We supply filtration glassware to water, food and pharmaceutical laboratories, which clear solvents and buffers and weigh suspended solids. We want a glass vacuum filter holder for 47 mm membrane discs, complete with its receiving flask.

1. Take standard 47 mm discs, 0.15 mm thick, with at least 10 cm² of open filter area.
2. Hold a 300 mL sample in one pour, readable from 100 mL in 50 mL steps. Collect 1000 mL of filtrate, readable in 200 mL steps. Volumes within 5 %.
3. Work at full vacuum, 1 bar across the walls. Connect to vacuum hose of 8 mm bore, and keep filtrate out of that hose.
4. Samples are water, ethanol and laboratory solvents. No metal or rubber may lie in the sample's path.
5. Come apart without tools for washing, and stand autoclaving at 121 °C.
6. The joint over the filter must open with one hand, with no more than 35 N.
7. Keep dust out of the sample during filtration without stalling the flow.
8. Complete and ready to use, stay within 470 mm high and 230 mm across, hose excluded. Empty mass no more than 1.3 kg.
9. Stand on a 10° slope with the sample vessel full and the flask empty.
10. We expect to sell 5,000 a year. This is a middle-priced product: cost counts, but cracked or leaking glass costs us more.
11. We have our own glass shop (blowing, lathe work, annealing, grinding, printing) and regular suppliers of castings, turned and milled parts, plastic and rubber mouldings, pressings, springs, tube and catalogue hardware.

**Design reasoning**

**What vacuum does to each piece**

At 1 bar the air presses with 0.1 N/mm². Over an opening of 38 mm that is 0.1 × π × 19² = 113 N, pushing the membrane down. The flask, the stopper and the support base see the full pressure difference. The funnel above it stays at room pressure and holds about 3 N of liquid.

I allow 7 MPa of tension in annealed borosilicate 3.3. The brief bars metal and rubber from the sample's path, and solvents together with 121 °C rule out most clear plastics, so flask, support base and funnel are all borosilicate.

**A stack that stays under 470 mm**

The funnel stands on the support base, whose stem passes through a stopper into the flask. The filter's ground face lies 301 mm above the bench.

A straight funnel of the filter's own 38 mm bore would need 300,000 / 1,134 = 265 mm of height, 566 mm in all. So the funnel widens above a short throat to a 74 mm bore, which holds 4.3 mL per millimetre. The 300 mL mark then lies 90 mm above the face and the rim at 118.5 mm. With the lid on, the stack is 422 mm high.

**A flask to bear 1 bar without tipping**

The flask is 136 mm across and 240 mm high. The belly needs little: 0.1 × 68 / 4 = 1.7 MPa in a 4 mm wall. The floor decides. As a clamped flat disc of 50 mm radius, a 4 mm floor would see 0.75 × 0.1 × 50² / 4² = 11.7 MPa. At 6 mm it sees 5.2 MPa. A 4 mm wall doesn't clamp it fully, though, and with its edge free to turn it would see 1.2 × 0.1 × 50² / 6² = 8.3 MPa, over my allowance. The true stress lies between. Making the walls 6 mm too would add about 580 cm² × 0.2 cm × 2.23 g/cm³ = 260 g and break the mass limit, so only the floor is thick.

The bottom is arched in by 6 mm, so the flask stands on a ring whose flat part reaches 46 mm from the axis. I put the centre of mass with a full funnel about 205 mm up and 6 mm off the axis, towards the clamp. It then tips at atan(40 / 205) = 11°.

**Stopper or ground joint at the neck**

A ground glass cone would seal well, but it needs two matched grindings and can seize. A silicone stopper tolerates blown glass, suits the price and stands the autoclave. Its cone is about 0.5 mm a side tight in the tooled mouth, and its bore 0.25 mm a side tight on the 15 mm stem.

Vacuum would wedge a plain cone deeper, and I estimate up to 60 N to pull it out afterwards, which with a glass stem through it can break glass in the user's hand. The stopper therefore has a collar, 44 mm across, that lands on the flask's rim. By the same estimate the pull is then about 15 N. The collar runs up to the stopper's top, which spares the mould an undercut. In return the cone can't sink to fit a wide mouth: one more than 0.5 mm over in radius leaves it loose.

**Keeping drops out of the pump hose**

The side arm's axis is at 184.5 mm. The stem ends about 41 mm below it and 28 mm above the 1000 mL mark. Its end is cut at 32°, so drops gather at one point. The arm has three barbs just under 10 mm across, which stretch the 8 mm hose by nearly a quarter.

**Supporting and sealing the membrane**

A steel screen would put metal in the sample's path. A sintered glass disc, 40 × 4 mm, carries the membrane instead: 1.2 × 0.1 × 18² / 4² = 2.4 MPa as a simply supported plate. It is fused onto a ledge in the base, then ground flush with the flange.

The membrane's edge is the gasket between two lapped flanges. The base's solid glass starts at a radius of 20.3 mm and the disc ends at 23.5 mm, which leaves a sealing ring 3.2 mm wide if the membrane lies on centre.

**Closing the joint with one hand**

A screw clamp needs two hands, and the user sets its force, on glass. I choose a spring clamp, which sets its own force. Two torsion springs of 2.5 mm stainless wire, mean coil 15 mm, have 5.44 turns each. With E at 185 GPa each gives 185,000 × 2.5⁴ / (64 × 15 × 5.44) = 1,384 N·mm per radian. Wound up by 37°, the pair gives 1.79 N·m, or 39 N at the jaws, 46 mm from the pivot.

Squeezing turns the upper lever 8.6° further, until the handles meet. The torque is then 2.2 N·m, which takes 28 N at the thumb, on a lever arm of 79 mm. The jaw lifts about 7 mm at the funnel's axis and the clamp slides off sideways.

Handles pointing straight out, with the same leverage, would make the unit about 225 mm across, close to the limit of 230 mm. Both therefore bend down beside the neck, and the unit measures 201 mm.

The upper fork's prongs are bowed to a radius of 150 mm, so they touch the funnel flange in line with its axis and don't tilt it. The lower fork's side walls cradle the base flange with 0.3 mm of play.

**Levers from one sheet**

Plastic levers would creep under a constant spring load at 121 °C. I use 5052-H32 aluminium, 1.9 mm thick, anodised. At 5,000 pairs a year press tools are justified, and they can form the domes that stiffen the knees, which a press brake can't. My estimate of peak stress is 122 MPa against a yield of 193 MPa, still to be tested.

The levers turn on a 5 mm stainless pin. A piece of stainless tube on the pin keeps the coils from cocking.

**A lid that lets air in**

The lid is moulded silicone. Twelve pips inside its skirt catch 0.7 mm under the funnel's lip. A groove 3 mm wide and 0.6 mm deep runs up the skirt and over the rim to admit air.

**How the glass is made**

- The flask is blown in a mould, which suits its large, even body. The mouth is tooled and the arm fused on.
- Funnel and base are worked from tube on the glass lathe. That asks for round shoulders and extra stock on the faces to be ground.
- Scales are fired enamel, because an engraved line would be a notch in the glass.

**Bought parts**

Glass frit discs (bought 4.5 mm thick for grinding), membranes, and DIN 6799 size 4 clips for the pin.

**Order of assembly**

1. Fuse the frit into the base, anneal, then grind and lap them together.
2. Lay the springs on their tube in the lower lever, press the upper lever down in a fixture, push the pin through and fit the clips.
3. Push the wetted stem through the stopper and seat the stopper in the flask, with its collar on the rim.
4. Lay the membrane, set the funnel on it, slide on the open clamp, and fit the lid.

**Check against the brief**

1. Disc and area: met, 11.3 cm² at the bore against 10 cm². No recess guides the disc, so it is centred by eye.
2. Volumes: the marks are placed for the nominal glass. An error of 0.7 mm in the funnel's inner radius would use up the 5 % at its 100 mL mark, as would a flask floor 0.8 mm too thick at the 200 mL mark, so this is to be tested on production glass.
3. Vacuum: the flask's belly is within my allowance by calculation; its floor isn't shown to be, so floor, heel and wall must be worked out together and the floor thickened if they exceed 7 MPa; the porous disc's strength and the sealing are to be tested. The hose fits, and the stem ends below the arm. There is no valve, so the user must vent the flask to stop the flow.
4. Sample path: met, only glass and a PTFE membrane. Splashes and vapour can reach the silicone stopper and lid. Toluene and hexane, for instance, swell silicone, so the buyer still has to name the solvents, and both pieces must be soaked in them.
5. Tools and autoclave: the unit comes apart without tools, met, though the clamp is washed in one piece. The materials suit 121 °C; repeated cycles are to be tested. Bleach would attack the anodised levers.
6. Opening force: met by calculation with the thumb on a lever arm of 79 mm, 28 N plus about 1 N of pivot friction. An arm under about 65 mm takes more than 35 N, so the handle needs a thumb rest, which isn't in the model yet. Sideways, only friction holds the closed clamp; the knock it withstands must be worked out, and a catch added if that is too little.
7. Dust and air: the lid covers the rim and has its vent; flow is to be tested.
8. Size and mass: met with nominal glass, 422 mm high (limit 470), 201 mm across (230), 1.17 kg (1.3). Flask walls 1 mm too thick would add 130 g, the whole margin, so the drawing must limit them.
9. Slope: about 11° by estimate, a thin margin, to be tested.
10. Volume and price: the processes suit 5,000 a year; not costed.
11. Shop: met for the pieces we make or have made; the porous glass discs and membranes need a filter supplier.

One danger remains at the stopper: the collar keeps it from going deeper, but silicone gives a little and can cling to glass, and a hard pull can still break the stem in the user's hand. Before release the stopper's seal in production flasks must be tested, and so must the pull that remains after full vacuum and after autoclaving.

design.py (build123d, millimetres) builds the pieces and their assembly, and ends with product, the parts list, where each made piece names the folder of its shop programs. Its other words: bodies: what moves as one, the first standing still; joins: how the copies of a body hold; joints: a tree, each at 0 in the pose drawn; after: joints that move first; holds_by: the pair that keeps a setting, or hand, or load; loose: taken away before the rest moves; stops: copies that meet at the end of a range; springs: their two ends; order: each copy with the way it comes from, and how far; show: about six seconds of the product at work; comes_out: pulls right out; prop: only held or worked on; carries: the load of its use; yearly: how many are made in a year; spec: the ratings, loads, sizes and flows of such a product; fills: oil, gas, sand, potting or vacuum in a vessel, not drawn.

FILE: design.py
"""Glass vacuum membrane filter holder for 47 mm discs: 300 mL funnel, spring clamp, 1000 mL side-arm flask."""
from math import copysign, cos, hypot, radians, sin, tan
from typing import NamedTuple

from build123d import *


# Flask
FLASK_R, FLASK_H = 68, 240
FOOT_R, FOOT_BLEND, HEEL_Z, HEEL_R, BELLY_Z, BELLY_R = 50.5, 12, 13.5, 24, 38.5, 60
NECK_R, NECK_BORE_R, NECK_Z, NECK_BLEND = 20.5, 16, 179.5, 40
RIM_R, RIM_H, RIM_EDGE = 25.5, 6.5, 2
FLASK_WALL, FLOOR, ROOM_HEEL_R = 4, 6, 22  # heavy wall for vacuum
DOME_R, PUSH_UP, DOME_CURVE = 40, 6, 125  # the bottom is arched in
MOUTH_R, LEAD_IN = 16.5, 1  # tooled to the stopper's taper, 0.5 a side tight
ARM_Z, ARM_END, ARM_BLEND = 184.5, 55, 3
ARM_ROOT_R, ARM_WAIST, ARM_TIP_R, ARM_BORE_R = 9, 35, 3.5, 2.2
BARBS, BARB_START, BARB_PITCH, BARB_R, BARB_ROOT_R, BARB_BLEND = 3, 40.5, 4, 5, 4.2, 1.2  # barb for vacuum hose of 8 bore

# Stopper
STOPPER_RIM_R, STOPPER_FOOT_R, STOPPER_H, STOPPER_EDGE, STOPPER_Z = 17, 14.25, 41, 0.6, 220.5
COLLAR_R, COLLAR_Z = 22, FLASK_H - STOPPER_Z  # lands on the flask's rim, so that vacuum can't wedge the stopper deeper
STOPPER_BORE_R, STOPPER_LEAD_IN = 7.25, 1.5  # 0.25 a side tight on the stem
STOPPER_TAPER = (STOPPER_RIM_R - STOPPER_FOOT_R) / COLLAR_Z

# Support base; z = 0 is its ground face
SEAT_Z = 301
FLANGE_R, BASE_FLANGE = 28.5, 12.5  # base and funnel alike, so that they are set flush by feel
BOWL_R, BOWL_WALL, BOWL_WAIST, BOWL_DEPTH, BOWL_BLEND = 20.5, 2.5, 21, 32, 15
STEM_R, STEM_WALL, STEM_END, STEM_BEVEL, TIP_ROUND = 7.5, 2, 158.5, 32, 0.9
FRIT_R, FRIT_H, FRIT_STOCK = 20, 4, 0.5  # fused in on a ledge; drawn as it is once its stock is ground off with the face
FRIT_PLAY, LEDGE_ROUND = 0.3, 1  # a side, closed by the flame as the disc is fused in
MEMBRANE_D, MEMBRANE_H, MEMBRANE_PINCHED = 47, 0.15, 0.12  # filter disc 47

# Funnel; z = 0 is its ground face
FUNNEL_Z = SEAT_Z + MEMBRANE_PINCHED
FUNNEL_R, FUNNEL_H, FUNNEL_WALL = 39.5, 118.5, 2.5
FUNNEL_FLANGE, THROAT_BLEND = 8, 1.2
THROAT_R, THROAT_Z, SHOULDER_Z, SHOULDER_R = 23, 20.5, 30.5, 9
OPEN_R, OPEN_EDGE = 19, 1  # open part of a filter 47: 11.3 cm2; its edge is glazed round
LIP_R, LIP_H = 41.5, 4

FLASK_TICKS = {200: 25.5, 400: 41.5, 600: 59.5, 800: 82, 1000: 115.5}
FUNNEL_TICKS = {100: 43.6, 150: 55.2, 200: 66.8, 250: 78.4, 300: 90}
FLASK_SCALE_AT, FLASK_TICK_ARC = -85, 17
FUNNEL_SCALE_AT, FUNNEL_TICK_ARC, FUNNEL_HALF_TICK_ARC = -75, 33, 22
TICK_R, SPINE_R, TICK_H = 0.5, 0.6, 0.25  # fired enamel on an unbroken wall, drawn thicker than it is printed

# Lid; z = 0 is the skirt's lower edge
LID_R, LID_H, LID_WALL, LID_PLAY = 43.5, 9, 2, 0.1
TAB_R, TAB_REACH, TAB_H, TAB_EDGE, TAB_YAW = 12, 53.5, 2, 0.6, 4
PIPS, PIP_R, PIP_H, PIP_Z = 12, 2.5, 0.8, 2.4  # inside the skirt, they catch under the funnel's lip; their round is their lead-in
VENT_W, VENT_L, VENT_DEPTH = 3, 8, 0.6  # groove that lets air in between two pips and over the lip
LID_Z = FUNNEL_Z + FUNNEL_H + LID_WALL - LID_H

# Clamp; a lever's origin is the pivot, its fork points to +x and its back is up
CLAMP_YAW, PIVOT_X = -18, 46
SHUT, SQUEEZE = -12.4, 8.6  # from its place on the glass to where the forks meet, and to where the handles meet
SHEET, BEND_R, RIB_BLEND = 1.9, 2, 2
BOW_H, BOW_R, BOW_SLOPE = 0.7, 150, 2  # the upper prongs are bowed, and lie on the flange in line with its axis
JAW_PRESS = 0.04  # the sprung jaw is drawn this far into the flange
WEB_IN = (BASE_FLANGE + MEMBRANE_PINCHED + FUNNEL_FLANGE + BOW_H - JAW_PRESS) / 2
WEB_OUT = WEB_IN + SHEET
PIVOT_Z = SEAT_Z - BASE_FLANGE + WEB_IN
LOWER_HALF, SIDE_PLAY = 20.5, 0.4
UPPER_HALF = LOWER_HALF + SIDE_PLAY + SHEET
FLARE_X, UPPER_FORK, LOWER_FORK, WALL_ROOT = 7, 59, 56.5, 9
BULGE_X, BULGE_R, BULGE_H = -19, 11.5, 4.5  # in front of the lower lever's knee
NOTCH_X, NOTCH_HALF = 19.5, 12
HANDLE_HALF, HANG_D, HANG_FROM_TIP = 13, 6, 16


class Lever(NamedTuple):
    half: float  # half width at the pivot
    flare: float  # angle at which the walls spread toward the fork
    fork: float  # from the pivot to the fork's tips
    slot: float  # half width between the prongs
    rib_x: float  # middle of the dome that stiffens the knee
    rib_h: float
    knee_r: float  # bend radius of the web at the knee
    crown_r: float  # bend radius of the rib's crown there
    droop: float  # angle of the handle, away from the back
    channel_r: float  # radius of the handle's section
    depth: float  # from its crown to the bent web
    land: float  # from its crown to its blunted edges, on which the handles meet
    length: float
    tip: float  # height over which its end is rounded
    waist: list  # edge of the web as it narrows to the handle, (x, y)
    wall: list  # edge of the side wall from the rear, (x, z)


UPPER = Lever(half=UPPER_HALF, flare=18, fork=UPPER_FORK, slot=THROAT_R + THROAT_BLEND, rib_x=-17, rib_h=3.5, knee_r=5, crown_r=22,
              droop=57.5, channel_r=22, depth=7.5, land=5.5, length=96.5, tip=9,
              waist=[(-21.5, 16.5, 4), (-35, HANDLE_HALF, 15)],
              wall=[(-21.5, WALL_ROOT), (3, -8.5, 6), (11.5, 7, 5), (UPPER_FORK - 3, 7, 3), (UPPER_FORK, WALL_ROOT)])
LOWER = Lever(half=LOWER_HALF, flare=16.5, fork=LOWER_FORK, slot=22, rib_x=-20, rib_h=3, knee_r=10, crown_r=9,
              droop=-63.5, channel_r=18, depth=8.5, land=7, length=90, tip=17,
              waist=[(-24.5, 16, 3.5), (-36, HANDLE_HALF, 15)],
              wall=[(-24.5, WALL_ROOT), (-24.5, 4.5, 4), (-6, -6, 6), (2, -6, 5), (8.5, 1.5, 3), (LOWER_FORK, 1.5, 3.5), (LOWER_FORK, WALL_ROOT)])

# Pivot pin, grooved for E-clips DIN 6799 - 4
PIN_D, PIN_HOLE_D, PIN_HALF, PIN_CHAMFER, END_PLAY = 5, 5.2, 27, 0.7, 0.3
GROOVE_D, GROOVE_W, GROOVE_Y = 4, 0.8, UPPER_HALF + END_PLAY
CLIP_D, CLIP_H, CLIP_GAP = 9, 0.7, 3.34
CLIP_Y = GROOVE_Y + (GROOVE_W - CLIP_H) / 2

# Two torsion springs round the pin, one of each hand, wound up by PRELOAD degrees when fitted
WIRE_D, COIL_R, COILS, COIL_PITCH, COIL_START, PRELOAD = 2.5, 7.5, 5, 2.6, 2, 37
CURL = 45  # each leg ends in a curl of the coil's radius, so that its round bears and not its cut end
OUTER_ANGLE = 6  # the outer leg bears on the lower lever's web
INNER_ANGLE, INNER_L = 14, 20.4  # the inner leg sits in the upper lever's dome, away from the edges of its knee
ARBOR_D, ARBOR_WALL, ARBOR_L = 11.112, 2.8, 36.5  # 7/16 in tube that carries the coils on the pin
COIL_TURNS = COILS + 0.5 - (OUTER_ANGLE + INNER_ANGLE) / 360
COIL_END = COIL_START + COIL_TURNS * COIL_PITCH
OUTER_L = (WEB_IN - WIRE_D / 2 - COIL_R) / sin(radians(OUTER_ANGLE))
OUTER_TOE = Rot(0, 0, OUTER_ANGLE) * Location((-OUTER_L, 0, COIL_END), -CURL) * Pos(0, -COIL_R)
INNER_TOE = Rot(0, 0, -INNER_ANGLE) * Location((-INNER_L, 0, COIL_START), CURL) * Pos(0, COIL_R) * Rot(180, 0, 0)


def outline(points, plane=Plane.XY):
    """A face through points (u, v); a third number rounds that corner."""
    with BuildSketch() as sketch:
        Polygon(*(p[:2] for p in points), align=None)
        for u, v, radius in (p for p in points if len(p) > 2):
            fillet(sketch.vertices().sort_by_distance((u, v, 0))[0], radius)
    return plane * sketch.face()


def mirrored(half):
    """A plan outline from its half on the +y side."""
    return half + [(p[0], -p[1], *p[2:]) for p in reversed(half)]


def turned(profile):
    with BuildPart() as part:
        revolve(outline(profile, Plane.XZ), Axis.Z)
    return part.part


def radius_at(profile, z):
    return max(p.X for edge in outline(profile).edges() for p in edge.find_intersection_points(Axis((0, z, 0), (1, 0, 0))))


def tick(profile, z, start, arc):
    """An enamel line of a scale, over an arc of the wall."""
    r = radius_at(profile, z)
    with BuildPart() as line:
        with BuildSketch(Plane.XZ.rotated((0, 0, start))):
            with Locations((r + TICK_H - TICK_R, z)):
                Circle(TICK_R)
        revolve(axis=Axis.Z, revolution_arc=arc)
    return line.part


def flask_profiles():
    """The flask's outside and its room, as (r, z)."""
    steep = (NECK_Z - BELLY_Z) / (FLASK_R - NECK_R)
    inset, rim_z, room_r = FLASK_WALL * hypot(1, 1 / steep), FLASK_H - RIM_H, FLASK_R - FLASK_WALL

    def bottom(z):
        return [(0, z + PUSH_UP), (DOME_R / 2, z + PUSH_UP, DOME_CURVE), (DOME_R, z, FOOT_BLEND)]

    outer = [*bottom(0), (FOOT_R, 0, FOOT_BLEND), (FLASK_R, HEEL_Z, HEEL_R), (FLASK_R, BELLY_Z, BELLY_R), (NECK_R, NECK_Z, NECK_BLEND),
             (NECK_R, rim_z, RIM_EDGE), (RIM_R, rim_z, RIM_EDGE), (RIM_R, FLASK_H, RIM_EDGE), (0, FLASK_H)]
    room = [*bottom(FLOOR), (room_r, FLOOR, ROOM_HEEL_R), (room_r, BELLY_Z - (inset - FLASK_WALL) * steep, BELLY_R - FLASK_WALL),
            (NECK_BORE_R, NECK_Z + (NECK_R - NECK_BORE_R - inset) * steep, NECK_BLEND + FLASK_WALL),
            (NECK_BORE_R, FLASK_H - (MOUTH_R - NECK_BORE_R) / STOPPER_TAPER), (MOUTH_R - LEAD_IN * STOPPER_TAPER, FLASK_H - LEAD_IN, LEAD_IN),
            (MOUTH_R + 2 * LEAD_IN, FLASK_H + LEAD_IN), (0, FLASK_H + LEAD_IN)]
    return outer, room


def arm_profiles():
    """The side arm's outside and its bore, from the flask's axis outward."""
    crests = [BARB_START + i * BARB_PITCH for i in range(BARBS)]
    barbs = [p for z in crests for p in ((BARB_ROOT_R, z - (BARB_R - BARB_ROOT_R), BARB_BLEND), (BARB_R, z, 0.5))]
    start, throat = NECK_BORE_R - 2, ARM_ROOT_R - 3
    outer = [(0, start), (ARM_ROOT_R, start), (ARM_ROOT_R, NECK_R, 6), (BARB_ROOT_R, ARM_WAIST, 14), *barbs,
             (ARM_TIP_R, crests[-1] + BARB_PITCH, 3), (ARM_TIP_R, ARM_END, 0.5), (0, ARM_END)]
    bore = [(0, start - 1), (throat, start - 1), (throat, NECK_R, 4), (ARM_BORE_R, ARM_WAIST, 14), (ARM_BORE_R, ARM_END + 1), (0, ARM_END + 1)]
    return outer, bore


def make_flask():
    outer, room = flask_profiles()
    arm, bore = (Location((0, 0, ARM_Z), (0, 90, 0)) * turned(profile) for profile in arm_profiles())
    with BuildPart() as flask:
        add(turned(outer))
        add(arm)
        fillet(flask.edges(Select.NEW), ARM_BLEND)
        add([turned(room), bore], mode=Mode.SUBTRACT)
        for z in FLASK_TICKS.values():
            add(tick(outer, z, FLASK_SCALE_AT, FLASK_TICK_ARC))
    return flask.part


def funnel_profiles(stock=0):
    """The funnel's outside and its room; stock is left on the face for grinding."""
    bore, lip_z = FUNNEL_R - FUNNEL_WALL, FUNNEL_H - LIP_H
    outer = [(0, -stock), (FLANGE_R, -stock, 0.5), (FLANGE_R, FUNNEL_FLANGE, 0.8), (THROAT_R, FUNNEL_FLANGE, THROAT_BLEND),
             (THROAT_R, THROAT_Z, 5), (FUNNEL_R, SHOULDER_Z, SHOULDER_R), (FUNNEL_R, lip_z - 1, 2), (LIP_R, lip_z + 1, 1.5),
             (LIP_R, FUNNEL_H, 1.5), (0, FUNNEL_H)]
    room = [(0, -1), (THROAT_R, -1), (THROAT_R, -stock), (OPEN_R, -stock, OPEN_EDGE), (OPEN_R, THROAT_Z + 1, 8),
            (bore, SHOULDER_Z + 2, SHOULDER_R - FUNNEL_WALL), (bore, FUNNEL_H - LEAD_IN, LEAD_IN),
            (bore + 2 * LEAD_IN, FUNNEL_H + LEAD_IN), (0, FUNNEL_H + LEAD_IN)]
    return outer, room


def make_funnel():
    outer, room = funnel_profiles()
    with BuildPart() as funnel:
        add(turned(outer))
        add(turned(room), mode=Mode.SUBTRACT)
        for ml, z in FUNNEL_TICKS.items():
            add(tick(outer, z, FUNNEL_SCALE_AT, FUNNEL_HALF_TICK_ARC if ml % 100 else FUNNEL_TICK_ARC))
        low, high = FUNNEL_TICKS[100] - SPINE_R, FUNNEL_TICKS[300] + SPINE_R
        with Locations((0, 0, (low + high) / 2)), PolarLocations(FUNNEL_R + TICK_H - TICK_R, 1, FUNNEL_SCALE_AT):
            Cylinder(SPINE_R, high - low, rotation=(0, 0, 180))
    return funnel.part


def base_profiles(stock=0):
    """The support base's outside and its room; stock is left on the face for grinding."""
    end, bore, bowl, pocket = -STEM_END, STEM_R - STEM_WALL, BOWL_R - BOWL_WALL, FRIT_R + FRIT_PLAY
    outer = [(0, end), (STEM_R, end), (STEM_R, -BOWL_DEPTH, 6), (BOWL_R, -BOWL_WAIST, BOWL_BLEND), (BOWL_R, -BASE_FLANGE, 0.8),
             (FLANGE_R, -BASE_FLANGE, 2), (FLANGE_R, stock, 0.5), (0, stock)]
    room = [(0, end - 1), (bore, end - 1), (bore, 1.5 - BOWL_DEPTH, 8), (bowl, 1.2 - BOWL_WAIST, BOWL_BLEND - BOWL_WALL),
            (bowl, -FRIT_H, LEDGE_ROUND / 2), (pocket, -FRIT_H, LEDGE_ROUND), (pocket, 1), (0, 1)]
    return outer, room


def make_base():
    outer, room = base_profiles()
    with BuildPart() as base:
        add(turned(outer))
        add(turned(room), mode=Mode.SUBTRACT)
        split(bisect_by=Plane(Location((-STEM_R - 0.1, 0, -STEM_END), (0, -STEM_BEVEL, 0))))  # drip tip
        fillet(base.faces().filter_by(GeomType.PLANE).sort_by(Axis.Z)[0].edges(), TIP_ROUND)  # fire-polished
    return base.part


def make_frit():
    with BuildPart() as frit:
        Cylinder(FRIT_R, FRIT_H, align=(Align.CENTER, Align.CENTER, Align.MAX))
        chamfer(frit.edges().sort_by(Axis.Z)[0], LEDGE_ROUND / 2)
    return frit.part


def make_membrane():
    with BuildPart() as membrane:
        Cylinder(MEMBRANE_D / 2, MEMBRANE_H, align=(Align.CENTER, Align.CENTER, Align.MIN))
    return membrane.part


def make_stopper():
    with BuildPart() as stopper:
        add(turned([(0, 0), (STOPPER_FOOT_R, 0), (STOPPER_RIM_R, COLLAR_Z), (COLLAR_R, COLLAR_Z), (COLLAR_R, STOPPER_H), (0, STOPPER_H)]))
        Hole(STOPPER_BORE_R)
        rims = stopper.edges().filter_by(GeomType.CIRCLE).sort_by(SortBy.RADIUS)
        fillet(rims[2:], STOPPER_EDGE)
        fillet(rims[:2], STOPPER_LEAD_IN)
    return stopper.part


def make_lid():
    bore, ceiling = LIP_R + LID_PLAY, LID_H - LID_WALL
    with BuildPart() as lid:
        with BuildSketch():
            SlotOverall(TAB_REACH, 2 * TAB_R, align=(Align.MAX, Align.CENTER))
        extrude(amount=TAB_H)
        fillet(lid.edges().group_by(Axis.Z)[-1], TAB_EDGE)
        add(turned([(0, 0), (LID_R, 0), (LID_R, LID_H, LID_WALL), (0, LID_H)]))
        with BuildPart(mode=Mode.SUBTRACT):  # room for the funnel's lip
            add(turned([(0, 0), (bore, 0), (bore, ceiling, 1), (0, ceiling)]))
            with Locations((0, 0, PIP_Z)), PolarLocations(bore - PIP_H + PIP_R, PIPS, 180 / PIPS):
                Sphere(PIP_R, mode=Mode.SUBTRACT)
            with Locations((0, bore + VENT_DEPTH, 0)):
                Box(VENT_W, VENT_L, ceiling + VENT_DEPTH, align=(Align.CENTER, Align.MAX, Align.MIN))
    return lid.part


def handle_plane(lever):
    """On the crown where the straight handle begins: x runs to the tip, z out of the back."""
    a, r = radians(lever.droop), copysign(lever.crown_r, lever.droop)
    origin = (lever.rib_x - r * sin(a), 0, WEB_OUT + lever.rib_h - r * (1 - cos(a)))
    return Plane(origin, x_dir=(-cos(a), 0, -sin(a)), z_dir=(-sin(a), 0, cos(a)))


def lever_form(lever, inset):
    """The solid under a lever's outer face (inset 0) or its inner face (inset SHEET), running on past the trimmed edge."""
    handle, way, flare = handle_plane(lever), copysign(1, lever.droop), radians(lever.flare)
    top, crown, half = WEB_OUT - inset, WEB_OUT + lever.rib_h, lever.half - inset
    front, reach, floor = lever.fork + 10, lever.length + 40, -150
    end = handle.from_local_coords((reach + 10, 0, -lever.depth - inset))
    knee_x, kink_x = end.X + (top - end.Z) / tan(radians(lever.droop)), FLARE_X + inset * tan(flare / 2)

    with BuildPart() as rib:  # a dome on the web that runs round the knee into the handle's channel
        with BuildSketch(Plane.YZ.offset(lever.rib_x)) as section:
            with Locations((0, crown - lever.channel_r)):
                Circle(lever.channel_r - inset)
            with Locations((0, crown - inset)):
                Rectangle(2 * lever.channel_r, 2 * (lever.depth + RIB_BLEND), mode=Mode.INTERSECT)
        revolve(axis=Axis((lever.rib_x, 0, crown - way * lever.crown_r), (0, -way, 0)), revolution_arc=abs(lever.droop))
        extrude(rib.faces().filter_by(Plane(handle.origin, z_dir=handle.x_dir)), reach)
        revolve(split(section.sketch, Plane.XZ, mode=Mode.PRIVATE).faces(), Axis((lever.rib_x, 0, 0), (0, 0, 1)), 180)

    dip, slope = BOW_H + BOW_R * (1 / cos(radians(BOW_SLOPE)) - 1), tan(radians(BOW_SLOPE))
    bowed = [(front, top - dip + (front - PIVOT_X) * slope), (PIVOT_X, top - dip, BOW_R), (PIVOT_X - dip / slope, top, BOW_R)]
    jaw = bowed if lever is UPPER else [(front, top)]
    side = [(front, floor), *jaw, (knee_x, top, lever.knee_r - way * inset), (end.X, end.Z), (end.X, floor)]
    plan = [(end.X, half), (kink_x, half, 20 + inset), (front, half + (front - kink_x) * tan(flare))]
    with BuildPart() as form:
        extrude(outline(side, Plane.XZ), 50, both=True)
        extrude(outline(mirrored(plan)), 200, both=True, mode=Mode.INTERSECT)
        shoulders = form.edges().filter_by(lambda e: (e @ 0).Y * (e @ 1).Y > 0 and min((e @ 0).Z, (e @ 1).Z) > floor + 1)
        fillet(shoulders, BEND_R + SHEET - inset)
        add(rib.part)
        fillet(form.edges(Select.NEW).filter_by(lambda e: handle.to_local_coords(e.center()).X < reach - 1), RIB_BLEND + inset)
        if lever is LOWER:
            with Locations((BULGE_X, 0, WEB_OUT + BULGE_H - BULGE_R)):
                Sphere(BULGE_R - inset, rotation=(90, 0, -90))
            fillet(form.edges(Select.NEW), RIB_BLEND + inset)
    return form.part


def make_lever(lever):
    handle, rear, fork, far = handle_plane(lever), lever.wall[0][0], lever.fork, 140
    tip = handle.from_local_coords((lever.length, 0, 0))
    plan = [(fork, far), (rear, far), *lever.waist, (-far, HANDLE_HALF)]
    notched = [(PIVOT_X - NOTCH_HALF, lever.slot, 20), (NOTCH_X, NOTCH_HALF, 1.5)]
    round_the_throat = [(PIVOT_X - lever.slot, lever.slot, lever.slot - 0.2)]  # centres the funnel as the clamp is pushed home
    slot = [(fork + 1, lever.slot + 2.5), (fork - 1.5, lever.slot, 3), *(round_the_throat if lever is UPPER else notched)]
    below_wall = [*lever.wall, (fork + 1, WALL_ROOT), (fork + 1, -far), (rear - 0.5, -far), (rear - 0.5, WALL_ROOT)]
    past_land = [handle.from_local_coords((s, 0, -lever.land - drop)) for s, drop in ((5, 3), (20, 0), (far, 0), (far, 3))]
    with BuildPart() as part:
        add(lever_form(lever, 0))
        add(lever_form(lever, SHEET), mode=Mode.SUBTRACT)
        extrude(outline(mirrored(plan)) - outline(mirrored(slot)), far, both=True, mode=Mode.INTERSECT)
        extrude(outline(below_wall, Plane.XZ), far, both=True, mode=Mode.SUBTRACT)
        extrude(outline([(p.X, p.Z) for p in past_land], Plane.XZ), far, both=True, mode=Mode.SUBTRACT)
        with BuildSketch(Plane.YZ):  # round end of the handle
            with Locations(Location((0, tip.Z + copysign(lever.tip, lever.droop)), -copysign(90, lever.droop))):
                Rectangle(far, far, align=(Align.MIN, Align.CENTER))
                Ellipse(lever.tip, HANDLE_HALF + 0.1, mode=Mode.SUBTRACT)
        extrude(amount=-far, mode=Mode.SUBTRACT)
        with Locations(Plane.XZ):
            Hole(PIN_HOLE_D / 2)
        if lever is UPPER:
            with Locations(handle * Pos(lever.length - HANG_FROM_TIP, 0)):
                Hole(HANG_D / 2, lever.depth)
    return part.part


def make_upper_lever():
    return make_lever(UPPER)


def make_lower_lever():
    return make_lever(LOWER)


def make_pin():
    with BuildPart() as pin:
        Cylinder(PIN_D / 2, 2 * PIN_HALF)
        chamfer(pin.edges().filter_by(GeomType.CIRCLE), PIN_CHAMFER)
        with BuildSketch(Plane.XZ):
            with Locations(*((PIN_D / 2, side * (GROOVE_Y + GROOVE_W / 2)) for side in (-1, 1))):
                Rectangle(PIN_D - GROOVE_D, GROOVE_W)
        revolve(axis=Axis.Z, mode=Mode.SUBTRACT)
    return pin.part


def make_clip():
    mouth = [(0, CLIP_GAP / 2), (GROOVE_D / 2, CLIP_GAP / 2), (CLIP_D / 2, CLIP_D / 3)]
    with BuildPart() as clip:
        with BuildSketch():
            Circle(CLIP_D / 2)
            Circle(GROOVE_D / 2, mode=Mode.SUBTRACT)
            Polygon(*mirrored(mouth), rotation=90, align=None, mode=Mode.SUBTRACT)
            with PolarLocations(GROOVE_D / 2, 2, -135, 180):
                Circle(GROOVE_D / 4, mode=Mode.SUBTRACT)
        extrude(amount=CLIP_H)
    return clip.part


def make_arbor():
    with BuildPart() as arbor:
        Cylinder(ARBOR_D / 2, ARBOR_L)
        Hole(ARBOR_D / 2 - ARBOR_WALL)
    return arbor.part


def make_left_spring():
    """The coil lies along z; the legs point to -x."""
    with BuildLine() as path:
        for toe, length in ((OUTER_TOE, OUTER_L), (INNER_TOE, INNER_L)):
            with BuildLine(Plane(toe)):
                curl = JernArc((0, 0), (1, 0), COIL_R, CURL)
                PolarLine(curl @ 1, length, CURL)
        add(Edge.make_helix(COIL_PITCH, COIL_END - COIL_START, COIL_R, (0, 0, COIL_START), lefthand=True).rotate(Axis.Z, 90 - INNER_ANGLE))
    wire = path.wire()
    with BuildPart() as spring:
        with BuildSketch(Plane(wire @ 0, z_dir=wire % 0)):
            Circle(WIRE_D / 2)
        sweep(path=wire, is_frenet=True)
    return spring.part


def make_right_spring():
    return mirror(make_left_spring(), Plane.XY)


CLAMP = Rot(0, 0, CLAMP_YAW) * Pos(-PIVOT_X, 0, PIVOT_Z)
ON_PIN, BACK_DOWN = CLAMP * Rot(90, 0, 0), CLAMP * Rot(180, 0, 0)
ON_FUNNEL = Location((0, 0, LID_Z), (0, 0, TAB_YAW))


def on_clamp(x, y, z):
    return list((CLAMP * Pos(x, y, z)).position)


def leg_tip(toe, side):
    x, y, z = toe.position
    return list((ON_PIN * Pos(x, y, side * z)).position)


GLASS, ALUMINIUM, SPRING_STEEL, BLUE = "borosilicate glass 3.3", "aluminium 5052-H32", "stainless spring steel 301", "#0a6fbe anodised aluminium"
UP, DOWN = [0, 0, 1], [0, 0, -1]
OUTWARD = [-cos(radians(CLAMP_YAW)), -sin(radians(CLAMP_YAW)), 0]
PIN_AXIS = [sin(radians(CLAMP_YAW)), -cos(radians(CLAMP_YAW)), 0]
CLAMP_OFF, FUNNEL_UP, MEMBRANE_UP, LID_UP, STOPPER_OUT, STEM_OUT = 50, 50, 20, 30, 105, 125
STEM_IN = 6  # vacuum may draw the stem down until the bowl sits on the stopper
UNCLAMPED = {"squeeze": SQUEEZE, "clamp": CLAMP_OFF}
THUMB = list((CLAMP * handle_plane(UPPER).location * Pos(65, 0)).position)
FINGERS = list((BACK_DOWN * handle_plane(LOWER).location * Pos(55, 0)).position)
STOPPER_GRIP = [0, 0, FLASK_H + 12]
SPRINGS = ["Torsion spring left-1", "Torsion spring right-1"]


def act(name, joint, grip, at, hold, by, curve):
    return {"act": name, "joint": joint, "from": curve[0][0], "to": curve[-1][0], "grip": grip, "at": at, "hold": hold, "by": by,
            "curve": curve, "source": "worked"}


product = {
    "name": "Glass vacuum membrane filter holder, 47 mm, with 1000 mL flask",
    "yearly": 5000,
    "pieces": {
        "Flask": {"folder": "flask", "material": GLASS, "finish": "clear"},
        "Stopper": {"folder": "stopper", "material": "silicone", "finish": "#d8434b rubber"},
        "Support base": {"folder": "base", "material": GLASS, "finish": "clear"},
        "Frit": {"bought": f"borosilicate glass frit disc {2 * FRIT_R} x {FRIT_H + FRIT_STOCK}, porosity 2", "material": GLASS, "finish": "#c4c1c4 ceramic", "grams": 7},
        "Membrane": {"bought": "membrane filter disc 47, 0.45 um, hydrophilic porous PTFE", "material": "PTFE", "finish": "white plastic", "grams": 0.1, "prop": True},
        "Funnel": {"folder": "funnel", "material": GLASS, "finish": "clear"},
        "Lid": {"folder": "lid", "material": "silicone", "finish": "translucent white plastic"},
        "Lower lever": {"folder": "lower_lever", "material": ALUMINIUM, "finish": BLUE},
        "Upper lever": {"folder": "upper_lever", "material": ALUMINIUM, "finish": BLUE},
        "Torsion spring left": {"folder": "left_spring", "material": SPRING_STEEL, "finish": "stainless steel"},
        "Torsion spring right": {"folder": "right_spring", "material": SPRING_STEEL, "finish": "stainless steel"},
        "Spring arbor": {"folder": "arbor", "material": "stainless steel 304", "finish": "stainless steel"},
        "Pivot pin": {"folder": "pin", "material": "stainless steel 303", "finish": "stainless steel"},
        "E-clip": {"bought": "DIN6799 4", "material": SPRING_STEEL, "finish": "stainless steel"},
    },
    "bodies": {
        "flask": ["Flask-1"],
        "stopper": ["Stopper-1"],
        "base": ["Support base-1", "Frit-1"],
        "membrane": ["Membrane-1"],
        "funnel": ["Funnel-1"],
        "lid": ["Lid-1"],
        # the arbor floats on the pin, and the springs' inner legs move with the upper lever
        "lower lever": ["Lower lever-1", "Pivot pin-1", "E-clip-1", "E-clip-2", *SPRINGS, "Spring arbor-1"],
        "upper lever": ["Upper lever-1"],
    },
    "joins": [["Frit-1", "Support base-1", "weld"], ["E-clip-1", "Pivot pin-1", "snap"], ["E-clip-2", "Pivot pin-1", "snap"]],
    "joints": [
        # stopper, stem, clamp, funnel, membrane and lid can also be turned about the upright axis; only their slides are listed
        {"name": "stopper", "type": "slide", "on": "flask", "moves": "stopper", "at": [0, 0, FLASK_H], "axis": UP, "range": [0, STOPPER_OUT],
         "comes_out": True, "holds_by": ["Stopper-1", "Flask-1"]},
        # the stem is fitted with the clamp off
        {"name": "stem", "type": "slide", "on": "stopper", "moves": "base", "at": [0, 0, FLASK_H], "axis": UP, "range": [-STEM_IN, STEM_OUT],
         "comes_out": True, "holds_by": ["Stopper-1", "Support base-1"], "after": UNCLAMPED},
        # the hand carries and guides the open clamp; shut, the friction of its sprung jaws (39 N) keeps it on
        {"name": "clamp", "type": "slide", "on": "base", "moves": "lower lever", "at": on_clamp(0, 0, -WEB_IN), "axis": OUTWARD,
         "range": [0, CLAMP_OFF], "loose": True, "after": {"squeeze": SQUEEZE}, "holds_by": ["Upper lever-1", "Funnel-1"]},
        {"name": "squeeze", "type": "hinge", "on": "lower lever", "moves": "upper lever", "at": on_clamp(0, 0, 0), "axis": PIN_AXIS,
         "range": [SHUT, SQUEEZE], "after": {"clamp": CLAMP_OFF}},
        {"name": "funnel", "type": "slide", "on": "base", "moves": "funnel", "at": [0, 0, FUNNEL_Z], "axis": UP, "range": [0, FUNNEL_UP],
         "loose": True, "after": UNCLAMPED},
        {"name": "membrane", "type": "slide", "on": "base", "moves": "membrane", "at": [0, 0, SEAT_Z], "axis": UP, "range": [0, MEMBRANE_UP],
         "loose": True, "after": {**UNCLAMPED, "funnel": FUNNEL_UP}},
        {"name": "lid", "type": "slide", "on": "funnel", "moves": "lid", "at": [0, 0, LID_Z], "axis": UP, "range": [0, LID_UP],
         "loose": True, "holds_by": ["Lid-1", "Funnel-1"]},
    ],
    "stops": [{"joint": "squeeze", "at": SHUT, "between": ["Upper lever-1", "Lower lever-1"]},
              {"joint": "squeeze", "at": SQUEEZE, "between": ["Upper lever-1", "Lower lever-1"]}],
    "springs": [{"copy": copy, "from": ["lower lever", leg_tip(OUTER_TOE, side)], "to": ["upper lever", leg_tip(INNER_TOE, side)]}
                for copy, side in zip(SPRINGS, (1, -1))],
    "order": [
        {"put": ["Flask-1"]},
        {"group": "support", "steps": [
            {"put": ["Support base-1"]},
            {"put": ["Frit-1"], "from": UP, "travel": 10},  # fused in on the glass lathe; the two are then annealed, ground, lapped and flushed as one
            {"put": ["Stopper-1"], "from": DOWN, "travel": STEM_OUT}]},
        {"put": ["@support"], "from": UP, "travel": STOPPER_OUT},
        {"put": ["Membrane-1"], "from": UP, "travel": MEMBRANE_UP},
        {"put": ["Funnel-1"], "from": UP, "travel": FUNNEL_UP},
        {"group": "clamp", "steps": [
            {"put": ["Lower lever-1"]},
            {"group": "springs", "steps": [{"put": ["Spring arbor-1"]}, {"put": SPRINGS[1:], "from": PIN_AXIS, "travel": 45},
                                           {"put": SPRINGS[:1], "from": PIN_AXIS, "travel": 25}]},
            {"put": ["@springs"], "from": UP, "travel": 30},
            {"put": ["Upper lever-1"], "from": UP, "travel": 100},  # pressed down in a fixture, which winds the springs up
            {"put": ["Pivot pin-1"], "from": PIN_AXIS, "travel": 60},
            {"put": ["E-clip-1", "E-clip-2"], "from": DOWN, "travel": 10}]},
        {"put": ["@clamp"], "from": OUTWARD, "travel": CLAMP_OFF},  # squeezed open on its way in
        {"put": ["Lid-1"], "from": UP, "travel": LID_UP},
    ],
    "show": [
        {"move": {"squeeze": SQUEEZE}, "seconds": 0.5},
        {"move": {"clamp": CLAMP_OFF}, "seconds": 0.6},
        {"move": {"squeeze": SHUT}, "seconds": 0.5},
        {"move": {"funnel": FUNNEL_UP}, "seconds": 0.6},
        {"move": {"membrane": MEMBRANE_UP}, "seconds": 0.4},
        {"move": {"membrane": 0}, "seconds": 0.4},
        {"move": {"funnel": 0}, "seconds": 0.6},
        {"move": {"squeeze": SQUEEZE}, "seconds": 0.5},
        {"move": {"clamp": 0}, "seconds": 0.6},
        {"move": {"squeeze": 0}, "seconds": 0.5},
        {"move": {"lid": LID_UP}, "seconds": 0.5},
        {"move": {"lid": 0}, "seconds": 0.5},
    ],
    "carries": [{"on": ["Funnel-1"], "newtons": 3}],  # 300 mL of sample
    "fills": [{"in": "Flask-1", "of": "vacuum", "litres": 1.2}],
    "spec": {
        "size": [None, 2 * FLASK_R, LID_Z + LID_H],
        "grams": 1170,
        "mates": [["Membrane-1", "filter disc 47"]],
        "wetted": ["Funnel-1", "Membrane-1", "Frit-1", "Support base-1", "Flask-1"],
        "meets": ["water", "ethanol", "solvents", "autoclave"],
        "range_c": [4, 121],
        "bar": 1,  # full vacuum: it acts from outside
        "loads": [{"in": "Flask-1", "bar": -1}, {"on": "Frit-1", "newtons": 113, "way": DOWN}, {"joint": "squeeze", "newtons": 50}],
        # the liquid passes the pores of membrane and frit, which are drawn solid; its bore is the stem's
        "flows": [{"of": "water", "bar": 1, "in": [0, 0, FUNNEL_Z + FUNNEL_H - 10], "out": [0, 0, SEAT_Z - STEM_END + 12], "bore": 10},
                  {"of": "air", "bar": 1, "in": [0, 0, FLASK_H / 2], "out": [ARM_END - 1, 0, ARM_Z], "bore": 4}],
        "acts": [
            # the stem is wetted first
            act("push stem through stopper", "stem", "Support base-1", [0, 0, SEAT_Z - BASE_FLANGE / 2], "Stopper-1",
                [["Stopper-1", "Support base-1"]], [[STEM_OUT, 0], [118, 0], [68, 35], [0, 35]]),
            act("seat stopper", "stopper", "Stopper-1", STOPPER_GRIP, "Flask-1", [["Stopper-1", "Flask-1"]], [[STOPPER_OUT, -4], [3.5, -4], [0, 20]]),
            act("thin pick", "membrane", "Membrane-1", [0, 2 - MEMBRANE_D / 2, FUNNEL_Z], "Flask-1", [], [[MEMBRANE_UP, 0], [0, 0]]),
            act("set funnel on membrane", "funnel", "Funnel-1", [0, 0, FUNNEL_Z + FUNNEL_H / 2], "Flask-1", [], [[FUNNEL_UP, -2], [0, -2]]),
            act("spring clamp", "squeeze", "Upper lever-1", THUMB, "Lower lever-1", [*SPRINGS, ["Upper lever-1", "Pivot pin-1"]],
                [[SHUT, 15], [0, 23], [SQUEEZE, 28]]),
            act("slide clamp on", "clamp", "Lower lever-1", FINGERS, "Funnel-1", [["Lower lever-1", "Support base-1"]], [[CLAMP_OFF, 0.3], [0, 0.3]]),
            # one hand grips the hose, which is not drawn, and the other the flask
            {"act": "hose on barb", "mate": "vacuum hose 8", "from": 0, "to": 18, "grip": "Flask-1", "at": [ARM_END, 0, ARM_Z], "hold": "Flask-1",
             "by": ["hose stretched over three barbs"], "curve": [[0, 0], [6, 12], [10, 20], [14, 27], [18, 30]], "source": "estimate from usual values"},
            act("peel lid off", "lid", "Lid-1", list((ON_FUNNEL * Pos(4 - TAB_REACH, 0)).position), "Funnel-1", [["Lid-1", "Funnel-1"]],
                [[0, 0.2], [1, 3.7], [3, 2.4], [5.5, 0.2], [LID_UP, 0.2]]),
            act("press lid on", "lid", "Lid-1", [0, 0, LID_Z + LID_H], "Funnel-1", [["Lid-1", "Funnel-1"]],
                [[LID_UP, -0.2], [5.5, -0.2], [4, 4], [1.5, 2], [0, 0]]),
            act("slide clamp off", "clamp", "Lower lever-1", FINGERS, "Funnel-1", [["Lower lever-1", "Support base-1"]], [[0, 0.3], [CLAMP_OFF, 0.3]]),
            # it starts with the collar on the flask's rim
            act("pull stopper", "stopper", "Stopper-1", STOPPER_GRIP, "Flask-1", [["Stopper-1", "Flask-1"]], [[0, 15], [3.5, 4], [STOPPER_OUT, 4]]),
            {"act": "lift", "mate": "bench", "from": 0, "to": 100, "grip": "Flask-1", "at": [0, 0, FLASK_H - 25],
             "by": [], "curve": [[0, 11.4], [100, 11.4]], "source": "worked"},
        ],
    },
}

if __name__ == "__main__":
    clip = make_clip()
    assembly = Compound(children=[
        Location() * make_flask(),  # Flask-1
        Pos(0, 0, STOPPER_Z) * make_stopper(),  # Stopper-1
        Location((0, 0, SEAT_Z), (0, 0, CLAMP_YAW)) * make_base(),  # Support base-1
        Pos(0, 0, SEAT_Z) * make_frit(),  # Frit-1
        Pos(0, 0, SEAT_Z) * make_membrane(),  # Membrane-1
        Pos(0, 0, FUNNEL_Z) * make_funnel(),  # Funnel-1
        ON_FUNNEL * make_lid(),  # Lid-1
        BACK_DOWN * make_lower_lever(),  # Lower lever-1
        CLAMP * make_upper_lever(),  # Upper lever-1
        ON_PIN * make_left_spring(),  # Torsion spring left-1
        ON_PIN * make_right_spring(),  # Torsion spring right-1
        ON_PIN * make_arbor(),  # Spring arbor-1
        ON_PIN * make_pin(),  # Pivot pin-1
        ON_PIN * Pos(0, 0, CLIP_Y) * clip,  # E-clip-1
        ON_PIN * Pos(0, 0, -CLIP_Y - CLIP_H) * clip,  # E-clip-2
    ])
